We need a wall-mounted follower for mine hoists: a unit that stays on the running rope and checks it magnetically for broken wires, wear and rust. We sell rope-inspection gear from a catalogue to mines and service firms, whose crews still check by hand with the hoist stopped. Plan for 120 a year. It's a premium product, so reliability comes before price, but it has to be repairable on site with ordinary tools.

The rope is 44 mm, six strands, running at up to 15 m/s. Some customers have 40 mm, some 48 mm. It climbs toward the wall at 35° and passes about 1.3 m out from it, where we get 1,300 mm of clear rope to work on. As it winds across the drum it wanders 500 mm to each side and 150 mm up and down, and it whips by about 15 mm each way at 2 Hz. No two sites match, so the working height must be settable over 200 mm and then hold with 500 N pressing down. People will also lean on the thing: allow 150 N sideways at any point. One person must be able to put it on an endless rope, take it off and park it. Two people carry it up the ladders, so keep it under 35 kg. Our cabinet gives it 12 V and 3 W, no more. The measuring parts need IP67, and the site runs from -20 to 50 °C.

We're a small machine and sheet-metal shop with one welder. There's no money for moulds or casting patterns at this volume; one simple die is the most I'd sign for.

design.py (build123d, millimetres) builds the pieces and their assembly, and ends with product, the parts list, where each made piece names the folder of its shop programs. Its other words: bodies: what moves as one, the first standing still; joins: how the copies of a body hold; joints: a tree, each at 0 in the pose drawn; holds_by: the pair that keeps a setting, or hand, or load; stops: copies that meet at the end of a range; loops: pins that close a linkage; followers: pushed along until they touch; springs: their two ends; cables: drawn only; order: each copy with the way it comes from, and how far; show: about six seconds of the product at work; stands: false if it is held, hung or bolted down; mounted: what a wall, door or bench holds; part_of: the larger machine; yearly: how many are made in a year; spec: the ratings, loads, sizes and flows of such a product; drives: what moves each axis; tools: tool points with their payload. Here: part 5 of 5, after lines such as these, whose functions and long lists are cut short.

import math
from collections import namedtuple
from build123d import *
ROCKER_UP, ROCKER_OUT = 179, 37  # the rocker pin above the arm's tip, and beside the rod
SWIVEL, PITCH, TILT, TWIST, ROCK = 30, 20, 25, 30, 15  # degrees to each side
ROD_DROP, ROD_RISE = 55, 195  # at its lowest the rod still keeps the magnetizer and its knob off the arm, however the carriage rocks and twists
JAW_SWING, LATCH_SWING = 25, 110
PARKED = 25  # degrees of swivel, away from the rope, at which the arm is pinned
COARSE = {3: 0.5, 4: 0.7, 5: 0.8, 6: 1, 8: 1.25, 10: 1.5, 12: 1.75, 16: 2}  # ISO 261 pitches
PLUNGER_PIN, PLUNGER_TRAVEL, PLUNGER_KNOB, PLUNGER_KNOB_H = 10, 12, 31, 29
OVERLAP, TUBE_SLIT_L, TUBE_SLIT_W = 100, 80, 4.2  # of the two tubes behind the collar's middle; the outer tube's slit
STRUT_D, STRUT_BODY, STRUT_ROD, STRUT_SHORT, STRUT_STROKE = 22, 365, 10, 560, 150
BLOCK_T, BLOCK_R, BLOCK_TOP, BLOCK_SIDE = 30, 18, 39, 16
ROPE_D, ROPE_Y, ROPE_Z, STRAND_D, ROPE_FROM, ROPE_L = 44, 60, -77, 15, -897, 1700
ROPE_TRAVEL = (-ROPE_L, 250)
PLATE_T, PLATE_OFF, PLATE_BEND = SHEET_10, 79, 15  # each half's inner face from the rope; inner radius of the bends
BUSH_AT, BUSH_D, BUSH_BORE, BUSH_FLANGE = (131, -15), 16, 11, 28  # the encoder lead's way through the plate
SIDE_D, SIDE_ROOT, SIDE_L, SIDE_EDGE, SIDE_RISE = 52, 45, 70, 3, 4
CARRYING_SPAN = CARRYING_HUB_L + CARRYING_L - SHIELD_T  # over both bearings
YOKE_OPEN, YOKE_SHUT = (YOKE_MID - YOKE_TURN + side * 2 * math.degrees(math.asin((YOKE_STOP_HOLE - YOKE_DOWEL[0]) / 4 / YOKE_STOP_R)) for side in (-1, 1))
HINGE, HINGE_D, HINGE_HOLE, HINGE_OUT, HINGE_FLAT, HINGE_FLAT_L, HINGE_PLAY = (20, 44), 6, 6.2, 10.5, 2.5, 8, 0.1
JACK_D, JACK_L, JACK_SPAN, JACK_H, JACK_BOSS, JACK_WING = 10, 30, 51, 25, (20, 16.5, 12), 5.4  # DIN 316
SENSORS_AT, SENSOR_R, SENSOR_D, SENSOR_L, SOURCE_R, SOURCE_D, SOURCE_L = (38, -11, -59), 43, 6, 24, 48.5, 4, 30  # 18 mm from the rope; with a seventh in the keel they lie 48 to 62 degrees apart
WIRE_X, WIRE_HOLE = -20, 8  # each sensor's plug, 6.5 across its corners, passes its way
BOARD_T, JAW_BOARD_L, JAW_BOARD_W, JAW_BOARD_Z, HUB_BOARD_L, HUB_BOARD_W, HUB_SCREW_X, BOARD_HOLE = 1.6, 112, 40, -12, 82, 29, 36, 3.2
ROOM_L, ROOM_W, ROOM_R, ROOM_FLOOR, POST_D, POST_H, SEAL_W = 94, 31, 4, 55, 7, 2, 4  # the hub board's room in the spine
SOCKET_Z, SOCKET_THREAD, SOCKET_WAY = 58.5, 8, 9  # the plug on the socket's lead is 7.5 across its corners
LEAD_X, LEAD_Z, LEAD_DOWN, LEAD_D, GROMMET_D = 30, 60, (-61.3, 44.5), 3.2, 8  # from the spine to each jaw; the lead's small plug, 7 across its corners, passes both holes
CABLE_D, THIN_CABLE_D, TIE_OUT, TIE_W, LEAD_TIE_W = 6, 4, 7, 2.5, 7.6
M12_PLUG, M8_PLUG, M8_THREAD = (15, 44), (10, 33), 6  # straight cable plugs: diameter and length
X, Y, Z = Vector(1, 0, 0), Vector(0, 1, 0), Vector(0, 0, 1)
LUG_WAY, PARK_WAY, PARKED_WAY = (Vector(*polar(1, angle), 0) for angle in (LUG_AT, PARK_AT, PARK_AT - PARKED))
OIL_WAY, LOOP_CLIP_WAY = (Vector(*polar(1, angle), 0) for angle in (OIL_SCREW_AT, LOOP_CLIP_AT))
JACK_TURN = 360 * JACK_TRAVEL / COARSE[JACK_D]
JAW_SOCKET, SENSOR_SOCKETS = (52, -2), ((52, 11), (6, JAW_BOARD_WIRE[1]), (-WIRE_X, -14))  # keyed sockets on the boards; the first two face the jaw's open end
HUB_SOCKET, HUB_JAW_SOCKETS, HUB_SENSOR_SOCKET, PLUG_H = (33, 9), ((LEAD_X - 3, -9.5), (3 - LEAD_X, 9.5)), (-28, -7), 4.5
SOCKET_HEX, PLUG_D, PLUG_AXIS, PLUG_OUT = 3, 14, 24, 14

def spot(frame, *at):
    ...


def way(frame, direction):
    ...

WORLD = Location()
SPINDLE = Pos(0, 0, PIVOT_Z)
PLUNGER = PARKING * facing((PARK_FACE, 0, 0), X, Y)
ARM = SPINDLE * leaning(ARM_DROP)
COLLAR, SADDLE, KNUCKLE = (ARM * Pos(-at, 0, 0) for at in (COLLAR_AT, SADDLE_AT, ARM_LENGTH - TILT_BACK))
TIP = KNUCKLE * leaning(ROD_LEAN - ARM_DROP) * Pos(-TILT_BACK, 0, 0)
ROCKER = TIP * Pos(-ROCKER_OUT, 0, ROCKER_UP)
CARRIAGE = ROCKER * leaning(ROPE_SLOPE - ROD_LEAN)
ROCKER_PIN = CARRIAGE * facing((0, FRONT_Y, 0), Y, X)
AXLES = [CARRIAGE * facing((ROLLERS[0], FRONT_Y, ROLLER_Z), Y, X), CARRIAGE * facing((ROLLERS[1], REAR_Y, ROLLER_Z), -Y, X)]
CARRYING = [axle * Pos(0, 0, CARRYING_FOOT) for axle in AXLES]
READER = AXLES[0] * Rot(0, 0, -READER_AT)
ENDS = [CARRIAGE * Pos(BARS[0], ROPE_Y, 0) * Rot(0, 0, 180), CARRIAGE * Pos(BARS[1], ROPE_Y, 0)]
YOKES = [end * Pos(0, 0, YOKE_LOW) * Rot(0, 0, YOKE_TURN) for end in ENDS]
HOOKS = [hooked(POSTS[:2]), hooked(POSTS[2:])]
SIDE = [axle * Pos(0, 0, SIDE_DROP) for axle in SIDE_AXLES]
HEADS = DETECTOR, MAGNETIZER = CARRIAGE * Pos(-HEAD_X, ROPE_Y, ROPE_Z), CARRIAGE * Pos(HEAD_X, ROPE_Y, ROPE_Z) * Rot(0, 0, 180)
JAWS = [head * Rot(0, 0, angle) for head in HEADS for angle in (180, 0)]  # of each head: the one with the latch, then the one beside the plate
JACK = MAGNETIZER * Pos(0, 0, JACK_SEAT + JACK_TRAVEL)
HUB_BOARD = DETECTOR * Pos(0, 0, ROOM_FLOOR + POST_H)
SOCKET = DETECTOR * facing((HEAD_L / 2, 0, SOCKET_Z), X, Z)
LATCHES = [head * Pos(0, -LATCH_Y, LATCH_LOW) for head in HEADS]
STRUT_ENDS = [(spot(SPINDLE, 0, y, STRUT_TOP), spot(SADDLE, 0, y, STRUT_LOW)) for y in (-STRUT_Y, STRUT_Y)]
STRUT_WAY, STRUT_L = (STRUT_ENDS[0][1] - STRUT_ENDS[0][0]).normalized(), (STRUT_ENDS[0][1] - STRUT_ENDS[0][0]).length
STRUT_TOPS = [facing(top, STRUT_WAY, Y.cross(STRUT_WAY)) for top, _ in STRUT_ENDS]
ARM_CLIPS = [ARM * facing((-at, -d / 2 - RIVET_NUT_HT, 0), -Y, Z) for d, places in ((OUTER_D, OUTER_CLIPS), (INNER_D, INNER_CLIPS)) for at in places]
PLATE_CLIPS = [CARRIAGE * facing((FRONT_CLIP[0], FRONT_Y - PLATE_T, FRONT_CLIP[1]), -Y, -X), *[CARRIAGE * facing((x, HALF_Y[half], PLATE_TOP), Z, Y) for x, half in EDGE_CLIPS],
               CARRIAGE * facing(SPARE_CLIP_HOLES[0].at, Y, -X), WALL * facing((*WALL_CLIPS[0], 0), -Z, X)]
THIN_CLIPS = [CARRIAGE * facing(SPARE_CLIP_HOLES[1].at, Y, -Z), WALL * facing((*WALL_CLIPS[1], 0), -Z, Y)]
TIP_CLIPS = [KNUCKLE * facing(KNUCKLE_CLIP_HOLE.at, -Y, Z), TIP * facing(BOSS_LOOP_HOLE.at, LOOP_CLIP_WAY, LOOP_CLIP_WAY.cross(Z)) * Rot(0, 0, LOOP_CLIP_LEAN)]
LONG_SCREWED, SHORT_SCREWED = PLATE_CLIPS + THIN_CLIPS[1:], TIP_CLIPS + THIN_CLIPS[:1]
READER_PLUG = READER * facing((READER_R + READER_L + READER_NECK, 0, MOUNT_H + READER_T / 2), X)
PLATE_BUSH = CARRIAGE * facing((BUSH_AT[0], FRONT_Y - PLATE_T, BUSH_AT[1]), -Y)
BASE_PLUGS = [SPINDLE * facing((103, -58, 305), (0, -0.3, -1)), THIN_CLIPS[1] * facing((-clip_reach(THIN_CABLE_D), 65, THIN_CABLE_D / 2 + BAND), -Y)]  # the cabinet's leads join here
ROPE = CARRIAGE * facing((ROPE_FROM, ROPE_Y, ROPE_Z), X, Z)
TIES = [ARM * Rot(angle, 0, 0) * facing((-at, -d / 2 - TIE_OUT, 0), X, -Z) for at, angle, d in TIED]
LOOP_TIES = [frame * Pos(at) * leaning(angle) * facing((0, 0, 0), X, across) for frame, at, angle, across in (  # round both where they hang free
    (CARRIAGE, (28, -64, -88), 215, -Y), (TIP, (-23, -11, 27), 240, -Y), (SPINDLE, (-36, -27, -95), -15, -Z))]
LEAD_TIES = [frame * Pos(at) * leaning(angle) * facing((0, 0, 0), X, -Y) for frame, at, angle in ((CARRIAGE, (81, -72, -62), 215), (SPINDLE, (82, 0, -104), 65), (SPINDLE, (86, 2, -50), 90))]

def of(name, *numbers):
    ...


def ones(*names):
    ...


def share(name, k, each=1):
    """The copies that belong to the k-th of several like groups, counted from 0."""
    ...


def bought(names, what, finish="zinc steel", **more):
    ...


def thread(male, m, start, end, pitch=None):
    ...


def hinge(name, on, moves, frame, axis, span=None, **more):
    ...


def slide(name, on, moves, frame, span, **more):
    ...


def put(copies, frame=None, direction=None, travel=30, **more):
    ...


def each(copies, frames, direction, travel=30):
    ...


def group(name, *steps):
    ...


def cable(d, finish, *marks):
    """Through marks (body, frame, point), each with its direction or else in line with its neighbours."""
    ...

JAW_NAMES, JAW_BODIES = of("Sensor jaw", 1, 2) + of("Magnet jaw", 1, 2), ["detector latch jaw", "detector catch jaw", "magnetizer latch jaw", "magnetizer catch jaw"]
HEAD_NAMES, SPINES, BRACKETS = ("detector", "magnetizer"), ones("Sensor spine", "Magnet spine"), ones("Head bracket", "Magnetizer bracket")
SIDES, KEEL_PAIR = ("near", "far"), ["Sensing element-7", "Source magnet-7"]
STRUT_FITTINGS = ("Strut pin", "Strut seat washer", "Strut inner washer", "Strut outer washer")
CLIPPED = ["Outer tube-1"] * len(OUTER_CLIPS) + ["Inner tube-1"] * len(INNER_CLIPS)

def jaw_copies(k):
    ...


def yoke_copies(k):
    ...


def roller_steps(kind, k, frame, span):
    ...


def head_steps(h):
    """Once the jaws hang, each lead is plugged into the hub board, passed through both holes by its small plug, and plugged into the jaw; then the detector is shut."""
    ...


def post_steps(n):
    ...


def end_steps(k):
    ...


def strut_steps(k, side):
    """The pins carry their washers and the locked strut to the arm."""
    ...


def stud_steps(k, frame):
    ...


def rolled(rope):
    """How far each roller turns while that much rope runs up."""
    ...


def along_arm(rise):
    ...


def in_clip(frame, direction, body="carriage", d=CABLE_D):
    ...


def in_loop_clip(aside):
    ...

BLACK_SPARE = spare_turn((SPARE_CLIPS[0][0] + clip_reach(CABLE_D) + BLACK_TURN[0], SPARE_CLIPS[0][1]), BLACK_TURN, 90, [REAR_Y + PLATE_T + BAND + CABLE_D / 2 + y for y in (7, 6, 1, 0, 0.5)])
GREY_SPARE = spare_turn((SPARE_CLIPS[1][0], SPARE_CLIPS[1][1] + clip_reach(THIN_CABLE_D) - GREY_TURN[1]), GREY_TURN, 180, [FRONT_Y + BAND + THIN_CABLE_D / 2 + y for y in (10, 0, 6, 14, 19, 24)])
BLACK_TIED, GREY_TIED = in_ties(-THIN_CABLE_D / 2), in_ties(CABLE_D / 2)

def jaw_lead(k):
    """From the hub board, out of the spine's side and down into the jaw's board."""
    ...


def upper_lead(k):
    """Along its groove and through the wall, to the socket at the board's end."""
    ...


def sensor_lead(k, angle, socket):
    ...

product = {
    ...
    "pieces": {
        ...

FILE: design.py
        **bought("Sensing element", f"fluxgate sensor {SENSOR_D} x {SENSOR_L}, wound amorphous core, 5 V 10 mA, 1.5 V/mT to 1.5 mT", "black plastic", material="epoxy", grams=2),
        **bought("Head socket", "M12 panel socket, A-coded, 5 pins, screw-in M12 x 1 with O-ring, 60 V 4 A, IP67", "nickel", material="brass, nickel plated", grams=14,
                 threads=[thread(True, 12, (0, 0, 0), (0, 0, -SOCKET_THREAD), 1), thread(True, 12, (0, 0, SOCKET_HEX), (0, 0, SOCKET_HEX + 8), 1)]),
        **bought("Head plug", "M12 cable plug, A-coded, 5 pins, angled, shielded, 60 V 4 A, IP67", "nickel", material="brass, nickel plated", grams=24, threads=[thread(False, 12, (0, 0, SOCKET_HEX), (0, 0, SOCKET_HEX + 9), 1)]),
        **bought("Reader plug", "M8 cable plug, 6 sockets, straight, shielded, 30 V 1.5 A, IP67", "black plastic", material="polyurethane", grams=6, threads=[thread(False, 8, (0, 0, 0), (0, 0, M8_THREAD + 1), 1)]),
        **bought("Base plug", "M12 cable plug, A-coded, 5 pins, straight, shielded, 60 V 4 A, IP67", "black plastic", material="polyurethane", grams=16),
        **bought("Encoder base plug", "M8 cable plug, 6 pins, straight, shielded, 30 V 1.5 A, IP67", "black plastic", material="polyurethane", grams=6),
        **bought("Lead grommet", f"split sealing grommet for an {GROMMET_D} mm hole, {LEAD_D} mm cable", "black rubber", material="rubber NBR", grams=0.4),
        **bought("Bush insert", f"split strain-relief grommet for an {BUSH_BORE} mm hole, {THIN_CABLE_D} mm cable", "black rubber", material="rubber NBR", grams=1),
        **bought("Plate bush", f"nylon snap-in cable bush {BUSH_D} x {BUSH_BORE}, flange {BUSH_FLANGE}", "white plastic", material="PA6", grams=2.2),
        **bought("Knob", "ball knob 25 mm with an M5 brass insert, red", "#8e231c plastic", material="phenolic plastic", grams=10.8, threads=[thread(False, 5, (0, 0, 0), (0, 0, 11))]),
        **bought("Arm clip", "nylon P-clip 10 mm, 10 wide, M4, grey", "#c4ccd6 plastic", material="PA6", grams=0.9, flexible=True),
        **bought("Plate clip", "nylon P-clip 6 mm, 10 wide, M4, grey", "#c4ccd6 plastic", material="PA6", grams=0.7, flexible=True),
        **bought("Thin clip", "nylon P-clip 4 mm, 10 wide, M4, grey", "#c4ccd6 plastic", material="PA6", grams=0.6, flexible=True),
        **bought("Cable tie", f"nylon cable tie {TIE_W} wide, cut off", "white plastic", material="PA6", grams=0.3),
        **bought("Lead tie", f"nylon cable tie {LEAD_TIE_W} wide, cut off", "white plastic", material="PA6", grams=0.5),
        **bought("Rope", f"hoist rope {ROPE_D} mm, 6 x 36, a length of it", "#77757a steel", material="steel wire", grams=12600, prop=True),
    },
    "bodies": {
        "wall": ones("Wall plate"),
        "spindle": [*ones("Spindle", "Swivel sleeve", "Swivel spacer", "Swivel circlip", "Swivel lug", "Cross head", "Trim nut", "Cross head set screw"), *of("Cable tie", len(TIES) + 3),
                    *[copy for name in ("Swivel inner ring", "Cross head key", "Root bush", *STRUT_FITTINGS) for copy in of(name, 1, 2)]],
        "arm": [*ones("Root fork", "Root pin", "Root washer", "Root nut", "Outer tube", "Inner tube", "Tube key", "Tube collar", "Collar screw", "Strut saddle", "Saddle cap", "Saddle stop", "Tip knuckle", "Tilt shim", "Tilt washer", "Tilt screw", "Short clip screw"),
                *share("Arm clip", len(ARM_CLIPS)), *of("Saddle screw", 1, 2), *[copy for name in STRUT_FITTINGS for copy in of(name, 3, 4)],
                *[copy for name in ("Clip nut", "Arm clip", "Arm clip screw") for copy in share(name, 0, len(ARM_CLIPS))], *share("Cable tie", 0, len(TIES))],
        **{f"{side} strut": share("Strut tube", k) for k, side in enumerate(SIDES)},
        **{f"{side} strut rod": share("Strut rod", k) + share("Strut end", k) for k, side in enumerate(SIDES)},
        "boss": [*ones("Rod boss", "Oil screw", "Twist stop pin"), *of("Boss bush", 1, 2), *share("Arm clip", len(ARM_CLIPS) + 1), *of("Short clip screw", 2), *of("Cable tie", len(TIES) + 2)],
        "sleeve": ones("Rod sleeve", "Sleeve shim", "Sleeve circlip", "Pinch screw"),
        "rod": [*ones("Rod", "Rocker block", "Rod pin", "Rod stop pin"), *of("Rocker bush", 1, 2)],
        "carriage": [copy for name, count in {
            "Carriage plate": 1, "Rocker pin": 1, "Rocker circlip": 1, "Spare screw": 1, "Stud washer": 3, "Stud nut": 3, "Carrying axle": 2, "Carrying inner ring": 4, "Carrying spacer": 2,
            "Grease shield": 2, "Axle nut": 2, "Reader mount": 1, "Encoder reader": 1, "Reader screw": 2, "Mount screw": 2, "Reader plug": 1, "Plate bush": 1, "Bush insert": 1, "Cross bar": 2, "Bar washer": 4,
            "Bar screw": 4, "Yoke bush": 4, "Yoke spring": 2, "Head bracket": 1, "Magnetizer bracket": 1, "Hanger washer": 4, "Hanger screw": 4, "Head washer": 4,
            "Detector screw": 2, "Magnetizer screw": 2, "Sensor spine": 1, "Magnet spine": 1, "Hub board": 1, "Hub board screw": 2, "Lid gasket": 1, "Spine lid": 1, "Lid screw": 6, "Lead grommet": 2,
            "Head socket": 1, "Head plug": 1, "Plate clip": 5, "Plate clip screw": 5, "Thin clip": 1, "Lead tie": 1}.items() for copy in share(name, 0, count)]
        + KEEL_PAIR + of("Post washer", 1, 3) + of("Spring post", 1, 3) + of("Short clip screw", 3) + of("Cable tie", len(TIES) + 1),
        **{f"yoke {k + 1}": yoke_copies(k) for k in (0, 1)},
        **{f"{kind.lower()} roller {k + 1}": [*share(f"{kind} roller", k), *share(f"{kind} outer ring", k, 2), *share(f"{kind} circlip", k, 2), *(ones("Encoder ring") if (kind, k) == ("Carrying", 0) else [])]
           for kind, count in (("Carrying", 2), ("Side", 4)) for k in range(count)},
        **{body: jaw_copies(k) for k, body in enumerate(JAW_BODIES)},
        **{f"{head} latch": [*share("Latch", h), *share("Knob screw", h), *share("Knob", h)] for h, head in enumerate(HEAD_NAMES)},
        "jack": ones("Jack screw"),
        "parking pin": ones("Parking pin"),
        "rope": ones("Rope"),
    },
    "joins": [
        *[[pad, "Wall plate-1", "weld"] for pad in share("Wall pad", 0, 4)],  # MIG fillet welds, here and on the bracket and the arm
        *[[rib, other, "weld"] for rib in of("Rib", 1, 2) for other in ones("Swivel tube", "Web")], ["Web-1", "Swivel tube-1", "weld"], ["Web-1", "Back plate-1", "weld"],
        *[["Parking boss-1", other, "weld"] for other in ones("Swivel tube", "Rib")], ["Root fork-1", "Outer tube-1", "weld"], ["Tip knuckle-1", "Inner tube-1", "weld"], ["Saddle stop-1", "Outer tube-1", "weld"],
        *[["Outer tube-1", copy, "clamp"] for copy in ones("Tube collar", "Inner tube")], *[[copy, "Outer tube-1", "clamp"] for copy in ones("Strut saddle", "Saddle cap")],
        *[[copy, "Swivel tube-1", "press"] for copy in of("Swivel outer ring", 1, 2)],
        *[[f"Jack finger-{n}", f"Magnet jaw-{n}", "press"] for n in (1, 2)],
        *[[copy, seat, "press"] for name, seat in (("Root bush", "Spindle-1"), ("Boss bush", "Rod boss-1"), ("Rocker bush", "Rocker block-1")) for copy in of(name, 1, 2)],
        *[[copy, f"Cross bar-{k + 1}", "press"] for k in (0, 1) for copy in share("Yoke bush", k, 2)], *[[f"Yoke stop pin-{n}", f"Roller yoke-{n}", "press"] for n in (1, 2)],
        *[[copy, f"{kind} roller-{k + 1}", "press"] for kind, count in (("Carrying", 2), ("Side", 4)) for k in range(count) for copy in share(f"{kind} outer ring", k, 2)],
        *[[copy, f"{kind} roller-{k + 1}", "snap"] for kind, count in (("Carrying", 2), ("Side", 4)) for k in range(count) for copy in share(f"{kind} circlip", k, 2)],
        ["Swivel circlip-1", "Spindle-1", "snap"], ["Sleeve circlip-1", "Rod sleeve-1", "snap"], ["Rocker circlip-1", "Rocker pin-1", "snap"], ["Plate bush-1", "Carriage plate-1", "snap"],
        ["Twist stop pin-1", "Rod boss-1", "press"], ["Rod pin-1", "Rocker block-1", "press"], ["Rod pin-1", "Rod-1", "press"], ["Rod stop pin-1", "Rod-1", "press"],
        ["Tube key-1", "Inner tube-1", "press"], ["Bush insert-1", "Plate bush-1", "snap"],
        *[[f"Clip nut-{k + 1}", on, "crimp"] for k, on in enumerate(CLIPPED)],  # its neck is folded behind the wall
        *[[copy, seat, "press"] for copy, seat in zip(share("Lead grommet", 0, 4), ["Sensor spine-1", "Sensor spine-1", *JAW_NAMES])],
        *[[copy, f"Sensor carrier-{k + 1}", "press"] for k in (0, 1) for name in ("Carrier insert", "Board insert") for copy in share(name, k, 2)],  # knurled, and set hot
        *[[copy, f"Sensor {bed}-{k + 1}", "glue"] for k in (0, 1) for name in ("Sensing element", "Source magnet") for copy, bed in zip(share(name, k, 3), ("jaw", "carrier", "carrier"))],  # potted in epoxy
        *[[copy, "Sensor spine-1", "glue"] for copy in KEEL_PAIR],
        *[[copy, f"Back iron-{k + 1}", "glue"] for k in (0, 1) for copy in share("Magnet", k, 2)],
        *[[f"Jaw buffer-{k + 1}", jaw, "glue"] for k, jaw in enumerate(JAW_NAMES)],
        ["Encoder ring-1", "Carrying roller-1", "glue"], ["Swivel lug-1", "Spindle-1", "glue"], *[[copy, "Cross head-1", "glue"] for copy in of("Cross head key", 1, 2)],  # retaining compound
        ["Detector plate-1", JAW_NAMES[0], "glue"], ["Magnetizer plate-1", JAW_NAMES[3], "glue"],
    ],
    "joints": [
        hinge("swivel", "wall", "spindle", SPINDLE, Z, [-SWIVEL, SWIVEL], holds_by="load"),
        slide("parking pin", "wall", "parking pin", PLUNGER, [-PLUNGER_TRAVEL, 0], after={"swivel": PARKED}, holds_by=ones("Parking plunger", "Parking pin")),  # drawn in its rest position
        hinge("pitch", "spindle", "arm", ARM, Y, [-PITCH, PITCH], holds_by=ones("Strut tube", "Strut rod")),  # by their locking valves when parked; at work the rope moves it
        *[hinge(f"{side} strut swing", "spindle", f"{side} strut", frame, Y) for side, frame in zip(SIDES, STRUT_TOPS)],
        *[slide(f"{side} strut stroke", f"{side} strut", f"{side} strut rod", frame, [STRUT_SHORT - STRUT_L, STRUT_SHORT + STRUT_STROKE - STRUT_L]) for side, frame in zip(SIDES, STRUT_TOPS)],
        hinge("tilt", "arm", "boss", KNUCKLE, Y, [-TILT, TILT], holds_by=ones("Rod boss", "Tilt shim"), after={"rocker": -ROCK}),
        hinge("twist", "boss", "sleeve", TIP, Z, [-TWIST, TWIST], holds_by="load"),
        slide("height", "sleeve", "rod", TIP, [-ROD_DROP, ROD_RISE], holds_by=ones("Rod sleeve", "Rod"), comes_out=True),
        hinge("rocker", "rod", "carriage", ROCKER, Y, [-ROCK, ROCK], holds_by="load"),
        *[hinge(f"yoke {k + 1}", "carriage", f"yoke {k + 1}", frame, Z, [YOKE_OPEN, YOKE_SHUT], holds_by="load") for k, frame in enumerate(YOKES)],
        *[hinge(f"carrying roller {k + 1}", "carriage", f"carrying roller {k + 1}", frame, Z) for k, frame in enumerate(CARRYING)],
        *[hinge(f"side roller {k + 1}", f"yoke {k // 2 + 1}", f"side roller {k + 1}", frame, Z) for k, frame in enumerate(SIDE)],
        *[hinge(f"{head} latch", JAW_BODIES[2 * h], f"{head} latch", LATCHES[h], -Z, [0, LATCH_SWING], holds_by=[f"Latch washer-{h + 1}", f"Latch-{h + 1}"]) for h, head in enumerate(HEAD_NAMES)],
        *[hinge(body, "carriage", body, JAWS[k] * Pos(0, *HINGE), X, [0, JAW_SWING], after={f"{HEAD_NAMES[k // 2]} latch": LATCH_SWING},
                **({"holds_by": [f"Friction washer-{2 * k + 1}", SPINES[0]]} if k < 2 else {})) for k, body in enumerate(JAW_BODIES)],
        {**hinge("jack", "carriage", "jack", JACK, -Z, [0, JACK_TURN], after={"magnetizer latch": LATCH_SWING}), "type": "screw", "pitch": COARSE[JACK_D]},
        slide("rope", "carriage", "rope", ROPE, list(ROPE_TRAVEL), loose=True),
    ],
    "stops": [
        *[{"joint": joint, "at": side * end, "between": ones(*pair)} for side in (-1, 1) for joint, end, pair in (
            ("swivel", SWIVEL, ("Swivel lug", "Swivel tube")), ("pitch", PITCH, ("Root fork", "Spindle")), ("tilt", TILT, ("Rod boss", "Tip knuckle")),
            ("twist", TWIST, ("Rod sleeve", "Twist stop pin")), ("rocker", ROCK, ("Carriage plate", "Rocker block")))],
        {"joint": "jack", "at": JACK_TURN, "between": ones("Jack screw", "Magnet spine")},
        {"joint": "height", "at": -ROD_DROP, "between": ones("Rod stop pin", "Rod sleeve")},
        *[{"joint": f"yoke {n}", "at": at, "between": [f"Yoke stop pin-{n}", f"Cross bar-{n}"]} for n in (1, 2) for at in (YOKE_OPEN, YOKE_SHUT)],
        *[{"joint": body, "at": at, "between": [copy, SPINES[k // 2]]} for k, body in enumerate(JAW_BODIES) for at, copy in ((0, f"Jaw buffer-{k + 1}"), (JAW_SWING, JAW_NAMES[k]))],
        *[{"joint": f"{head} latch", "at": at, "between": [f"Latch-{h + 1}", pin]} for h, head in enumerate(HEAD_NAMES) for at, pin in ((0, f"Catch pin-{h + 1}"), (LATCH_SWING, f"Latch pin-{2 * h + 2}"))],
    ],
    "followers": [{"joint": body, "between": [f"Jack finger-{n}", "Jack screw-1"], "toward": -1} for n, body in enumerate(JAW_BODIES[2:], 1)],
    "loops": [{"between": [f"{side} strut rod", "arm"], "at": low, "axis": Y} for side, (_, low) in zip(SIDES, STRUT_ENDS)],
    "springs": [{"copy": f"Yoke spring-{k + 1}", "from": ["carriage", fixed], "to": [f"yoke {k + 1}", moving]} for k, (fixed, moving) in enumerate(HOOKS)],
    "drives": [],  # the hoist moves the rope, and the rope every axis
    # Supply: 12 V, fused at 1 A, from the cabinet, which is left out. No motors, brakes, fans or stop button: the cabinet's relays signal the hoist.
    # 12 V, 0.15 A: base plug, black cable, head plug, hub board; the same cable carries its RS-485 pair back, at 6 Mbit/s: seven channels at 31 kHz, for 15 m/s, need 4.3.
    # 5 V, 0.13 A: the hub board's regulator, a lead to each jaw board, and three sensing elements on each; their signals return to the hub's converter.
    # The keel's element plugs into the hub board. All seven are read at the same gain and without a high-pass: their sum shows slow loss of section, and cancels the rope's wander.
    # 12 V, 0.05 A: encoder base plug, grey cable, reader plug, encoder reader; its pulses go to the cabinet's counter.
    # The loop from the carriage to the clip on the rod's boss has slack for rocking and twisting. As the rod is set, each cable is drawn from its spare turn
    # behind the plate, or fed back into it, so that the loop keeps that slack at every height.
    "cables": [
        cable(CABLE_D, "black rubber", ("carriage", SOCKET, (PLUG_OUT, 0, PLUG_AXIS), X), ("carriage", CARRIAGE, (-240, 84, 18)), ("carriage", CARRIAGE, (-244, 114, 24)), in_clip(PLATE_CLIPS[3], -Y),
              *BLACK_SPARE, in_clip(PLATE_CLIPS[2], -Y), ("carriage", CARRIAGE, (-49, 104, 30)), ("carriage", CARRIAGE, (-48, 30, 13), -Y), ("carriage", CARRIAGE, (-43, -19, 16)), ("carriage", CARRIAGE, (-16, -33, 28)),
              in_clip(PLATE_CLIPS[1], -Y), ("carriage", CARRIAGE, (46, -33, 14)), in_clip(PLATE_CLIPS[0], Y), ("carriage", CARRIAGE, (46, -47, -58)), *BLACK_TIED[:2],
              in_loop_clip(THIN_CABLE_D / 2), ("boss", TIP, (-1, -36, -10), (10, -4, -1)), *along_arm(THIN_CABLE_D / 2), BLACK_TIED[2],
              ("wall", SPINDLE, (44, -52, -64)), ("wall", SPINDLE, (92, -60, 15)), ("wall", SPINDLE, (97, -84, 55)), in_clip(PLATE_CLIPS[-1], -Y, "wall"),
              *[("wall", SPINDLE, at) for at in ((98, -114, 165), (106, -108, 212))], ("wall", BASE_PLUGS[0], (0, 0, M12_PLUG[1]), -Z)),
        cable(THIN_CABLE_D, "#bdbdb8 plastic", ("carriage", READER_PLUG, (0, 0, M8_PLUG[1]), Z), *GREY_SPARE, ("carriage", CARRIAGE, (BUSH_AT[0], 4, 2), -Z),
              *[("carriage", PLATE_BUSH, (0, 0, z), Z) for z in (-PLATE_T - 5, 4)], ("carriage", CARRIAGE, (120, -58, -28)), ("carriage", LEAD_TIES[0], (0, 0, 0), Z), *GREY_TIED[:2],
              in_loop_clip(-CABLE_D / 2), ("boss", TIP, (-1, -39, -15), (10, -4, -1)), *along_arm(-CABLE_D / 2), GREY_TIED[2], ("wall", SPINDLE, (36, -10, -130)),
              *[("wall", frame, (0, 0, 0), Z) for frame in LEAD_TIES[1:]], ("wall", SPINDLE, (82, 30, 0)), ("wall", SPINDLE, (84, 58, 55)), in_clip(THIN_CLIPS[1], Y, "wall", THIN_CABLE_D),
              ("wall", BASE_PLUGS[1], (0, 0, M8_PLUG[1]), -Z)),
        cable(3, "black plastic", ("carriage", SOCKET, (0, 0, -SOCKET_THREAD), -Z), ("carriage", HUB_BOARD, (ROOM_L / 2, 0, 2.5), -X), ("carriage", HUB_BOARD, (*HUB_SOCKET, BOARD_T + 2), -X)),
        *[jaw_lead(k) for k in (0, 1)],
        *[upper_lead(k) for k in (0, 1)], *[sensor_lead(k, *sensor) for k in (0, 1) for sensor in zip(SENSORS_AT[1:], SENSOR_SOCKETS[1:])],
        cable(1, "red plastic", ("carriage", DETECTOR, (-SENSOR_L / 2, 0, SENSOR_R), -X), ("carriage", DETECTOR, (WIRE_X, 0, SOURCE_R), Z), ("carriage", HUB_BOARD, (-23, -3, -POST_H / 2)),
              ("carriage", HUB_BOARD, (-HUB_BOARD_L / 2, HUB_SENSOR_SOCKET[1], -POST_H / 2), -X), ("carriage", HUB_BOARD, (-HUB_BOARD_L / 2, HUB_SENSOR_SOCKET[1], BOARD_T + PLUG_H + 1), X),
              ("carriage", HUB_BOARD, (*HUB_SENSOR_SOCKET, BOARD_T + PLUG_H - 1))),
    ],
    "order": [
        put(share("Anchor stud", 0, 4)),
        group("wall plate", put(ones("Wall plate")), put(share("Wall pad", 0, 4), WORLD, X)),
        put(["@wall plate"], WORLD, -X, 70), put(share("Anchor washer", 0, 4), WORLD, -X, 55), put(share("Anchor nut", 0, 4), WORLD, -X, 55), put(share("Anchor nut", 1, 4), WORLD, -X, 55),
        group("spindle", put(ones("Spindle")), put(of("Swivel inner ring", 1), WORLD, Z, 190), put(ones("Swivel lug"), WORLD, LUG_WAY), put(of("Root bush", 1), WORLD, -Y), put(of("Root bush", 2), WORLD, Y)),
        group("cross head", put(ones("Cross head")), put(of("Cross head key", 1, 2), WORLD, Z)),
        group("bracket", put(ones("Back plate")), put(ones("Web"), WORLD, -X), put(ones("Swivel tube"), WORLD, -X), put(of("Rib", 1), WORLD, -Z, 70), put(of("Rib", 2), WORLD, Z, 70),
              put(ones("Parking boss"), PLUNGER, Z), put(of("Swivel outer ring", 1), WORLD, -Z, 80), put(ones("Swivel sleeve"), WORLD, Z, 110), put(of("Swivel outer ring", 2), WORLD, Z, 80), put(["@spindle"], WORLD, -Z, 220),
              *[put([copy], WORLD, Z, 90) for copy in ("Swivel inner ring-2", "Thrust washer-1", "Swivel spacer-1", "Swivel circlip-1", "Trim nut-1", "@cross head")],
              put(ones("Cross head set screw"), WORLD, X, 15), put(ones("Parking plunger", "Parking pin"), PLUNGER, Z)),
        put(["@bracket"], WORLD, -X, 80), put(share("Bracket washer", 0, 4), WORLD, -X), put(share("Bracket screw", 0, 4), WORLD, -X),
        group("outer arm", put(ones("Tip knuckle")), put(ones("Inner tube"), ARM, X)),
        group("arm", put(ones("Root fork")), put(ones("Outer tube"), ARM, -X), put(ones("Saddle stop"), ARM, -X, 200), put(ones("Tube collar"), ARM, -X), put(["@outer arm"], ARM, -X, OVERLAP + 30), put(ones("Tube key"), ARM, Y, 45),
              put(ones("Collar screw"), ARM, Z, 40), put(ones("Strut saddle"), ARM, Z), put(ones("Saddle cap"), ARM, -Z), put(of("Saddle screw", 1, 2), ARM, -Z, 45)),
        put(["@arm"], ARM, -X, 60), put(ones("Root pin"), WORLD, -Y, 70), put(ones("Root washer"), WORLD, Y), put(ones("Root nut"), WORLD, Y),
        *strut_steps(0, -Y), *strut_steps(1, Y),
        group("boss", put(ones("Rod boss")), put(of("Boss bush", 1), TIP, Z), put(of("Boss bush", 2), TIP, -Z), put(ones("Twist stop pin"), TIP, -Z), put(ones("Rod sleeve"), TIP, -Z, 50), put(ones("Sleeve shim"), TIP, Z), put(ones("Sleeve circlip"), TIP, Z),
              put(ones("Oil screw"), TIP, OIL_WAY), put(ones("Pinch screw"), TIP, Y, 40), put(ones("Tilt washer"), WORLD, Y), put(ones("Tilt screw"), WORLD, Y, 45), put(ones("Tilt shim"), WORLD, -Y)),
        put(["@boss"], WORLD, Y, 50),
        group("rod", put(ones("Rocker block")), put(of("Rocker bush", 1), WORLD, -Y), put(of("Rocker bush", 2), WORLD, Y), put(ones("Rod"), TIP, -Z, 45), put(ones("Rod pin"), WORLD, -Y, 40),
              put(ones("Rod stop pin"), WORLD, Y, 40)),
        put(["@rod"], TIP, Z, 380),
        *[roller_steps("Carrying", k, frame, CARRYING_SPAN) for k, frame in enumerate(CARRYING)], *[roller_steps("Side", k, frame, SIDE_L) for k, frame in enumerate(SIDE)],
        *end_steps(0), *end_steps(1), *head_steps(0), *head_steps(1),
        group("carriage", put(ones("Carriage plate")),
              *[step for k, end in enumerate(ENDS) for step in (put([f"@bar {k + 1}"], end, -X), put(share("Bar washer", k, 2), end, -X), put(share("Bar screw", k, 2), end, -X), *post_steps(2 * k))],
              put(ones("Rocker pin"), ROCKER_PIN, Z), *stud_steps(0, ROCKER_PIN), put(ones("Spare screw"), WORLD, -Y), put(ones("Plate bush"), WORLD, -Y),
              put(ones("Reader mount"), WORLD, Y), put(of("Mount screw", 1, 2), WORLD, -Y),
              *[step for k, axle in enumerate(AXLES) for step in (put(share("Carrying axle", k), axle, Z), *stud_steps(k + 1, axle), put([f"@Carrying roller {k + 1}"], axle, Z, 100),
                                                                  put(share("Grease shield", k), axle, Z), put(share("Axle nut", k), axle, Z))],
              put(ones("Encoder reader"), READER, X, 20), put(of("Reader screw", 1, 2), WORLD, Y), put(ones("Reader plug"), READER, X, 15), put(ones("Bush insert"), WORLD, -Y),
              *[step for h, head in enumerate(HEADS) for step in (put([f"@{HEAD_NAMES[h]}"], head, -Y, 100), put(share("Hanger washer", h, 2), head, -Y), put(share("Hanger screw", h, 2), head, -Y))],
              *[step for k, end in enumerate(ENDS) for step in (put(share("Yoke screw", k), end, Z, 75), put(share("Yoke washer", k), end, -Z), put([f"@yoke {k + 1}"], end, -Z), put(share("Yoke spring", k), end, X, 20))]),
        put(["@carriage"], WORLD, -Y, 45), put(ones("Rocker circlip"), WORLD, Y, 15),
        put(ones("Head plug"), SOCKET, Z, 15),
        *[put(share(name, 0, len(ARM_CLIPS)), WORLD, -Y) for name in ("Clip nut", "Arm clip", "Arm clip screw")],
        *each(share("Plate clip", 0, len(PLATE_CLIPS)) + of("Thin clip", 1, 2) + of("Arm clip", len(ARM_CLIPS) + 1, len(ARM_CLIPS) + 2), PLATE_CLIPS + THIN_CLIPS + TIP_CLIPS, Z, 15),
        *each(share("Plate clip screw", 0, len(LONG_SCREWED)) + share("Short clip screw", 0, len(SHORT_SCREWED)), LONG_SCREWED + SHORT_SCREWED, Z, 15),
        *each(share("Cable tie", 0, len(TIES + LOOP_TIES)) + share("Lead tie", 0, len(LEAD_TIES)), TIES + LOOP_TIES + LEAD_TIES, X), put(ones("Base plug", "Encoder base plug"), WORLD, -X),
        put(ones("Rope"), ROPE, -Z, ROPE_L),  # on site the carriage is lowered onto it with the jaws open, one end after the other, each yoke turned open by hand
    ],
    "show": [
        {"move": {**rolled(-250), "swivel": 14, "twist": -14, "pitch": 4, "rocker": -4}, "seconds": 1.2},
        {"move": {**rolled(250), "swivel": -14, "twist": 14, "pitch": 10, "rocker": -10}, "seconds": 1.6},
        {"move": {**rolled(-100), "swivel": 0, "twist": 0, "pitch": -6, "rocker": 6}, "seconds": 1.1},
        {"move": {**rolled(0), "pitch": 0, "height": -ROD_DROP, "tilt": 8, "rocker": -8, "detector latch": LATCH_SWING, "magnetizer latch": LATCH_SWING}, "seconds": 0.8},
        {"move": {"height": 0, "tilt": 0, "rocker": 0, "detector latch jaw": JAW_SWING, "detector catch jaw": JAW_SWING, "jack": JACK_TURN, "yoke 1": YOKE_OPEN, "yoke 2": YOKE_OPEN}, "seconds": 0.9},
        {"move": {"detector latch jaw": 0, "detector catch jaw": 0, "jack": 0, "yoke 1": 0, "yoke 2": 0}, "seconds": 0.7},
        {"move": {"detector latch": 0, "magnetizer latch": 0}, "seconds": 0.3},
    ],
    "tools": [{"on": spine, "at": head.position, "payload_kg": 0} for spine, head in zip(SPINES, HEADS)],
    "stands": False,
    "mounted": [*share("Anchor stud", 0, 4), *share("Wall pad", 0, 4)],
    "part_of": "mine hoist",
    "spec": {"grams": 25900, "volts": 12, "watts": 3, "ip": 67,
             "loads": [{"joint": "tilt", "newton_metres": 54}, {"on": "Rocker block-1", "newtons": 500, "way": way(TIP, -Z), "at": spot(TIP, 0, 0, ROCKER_UP + BLOCK_TOP)}]},  # what the two clamps hold
}
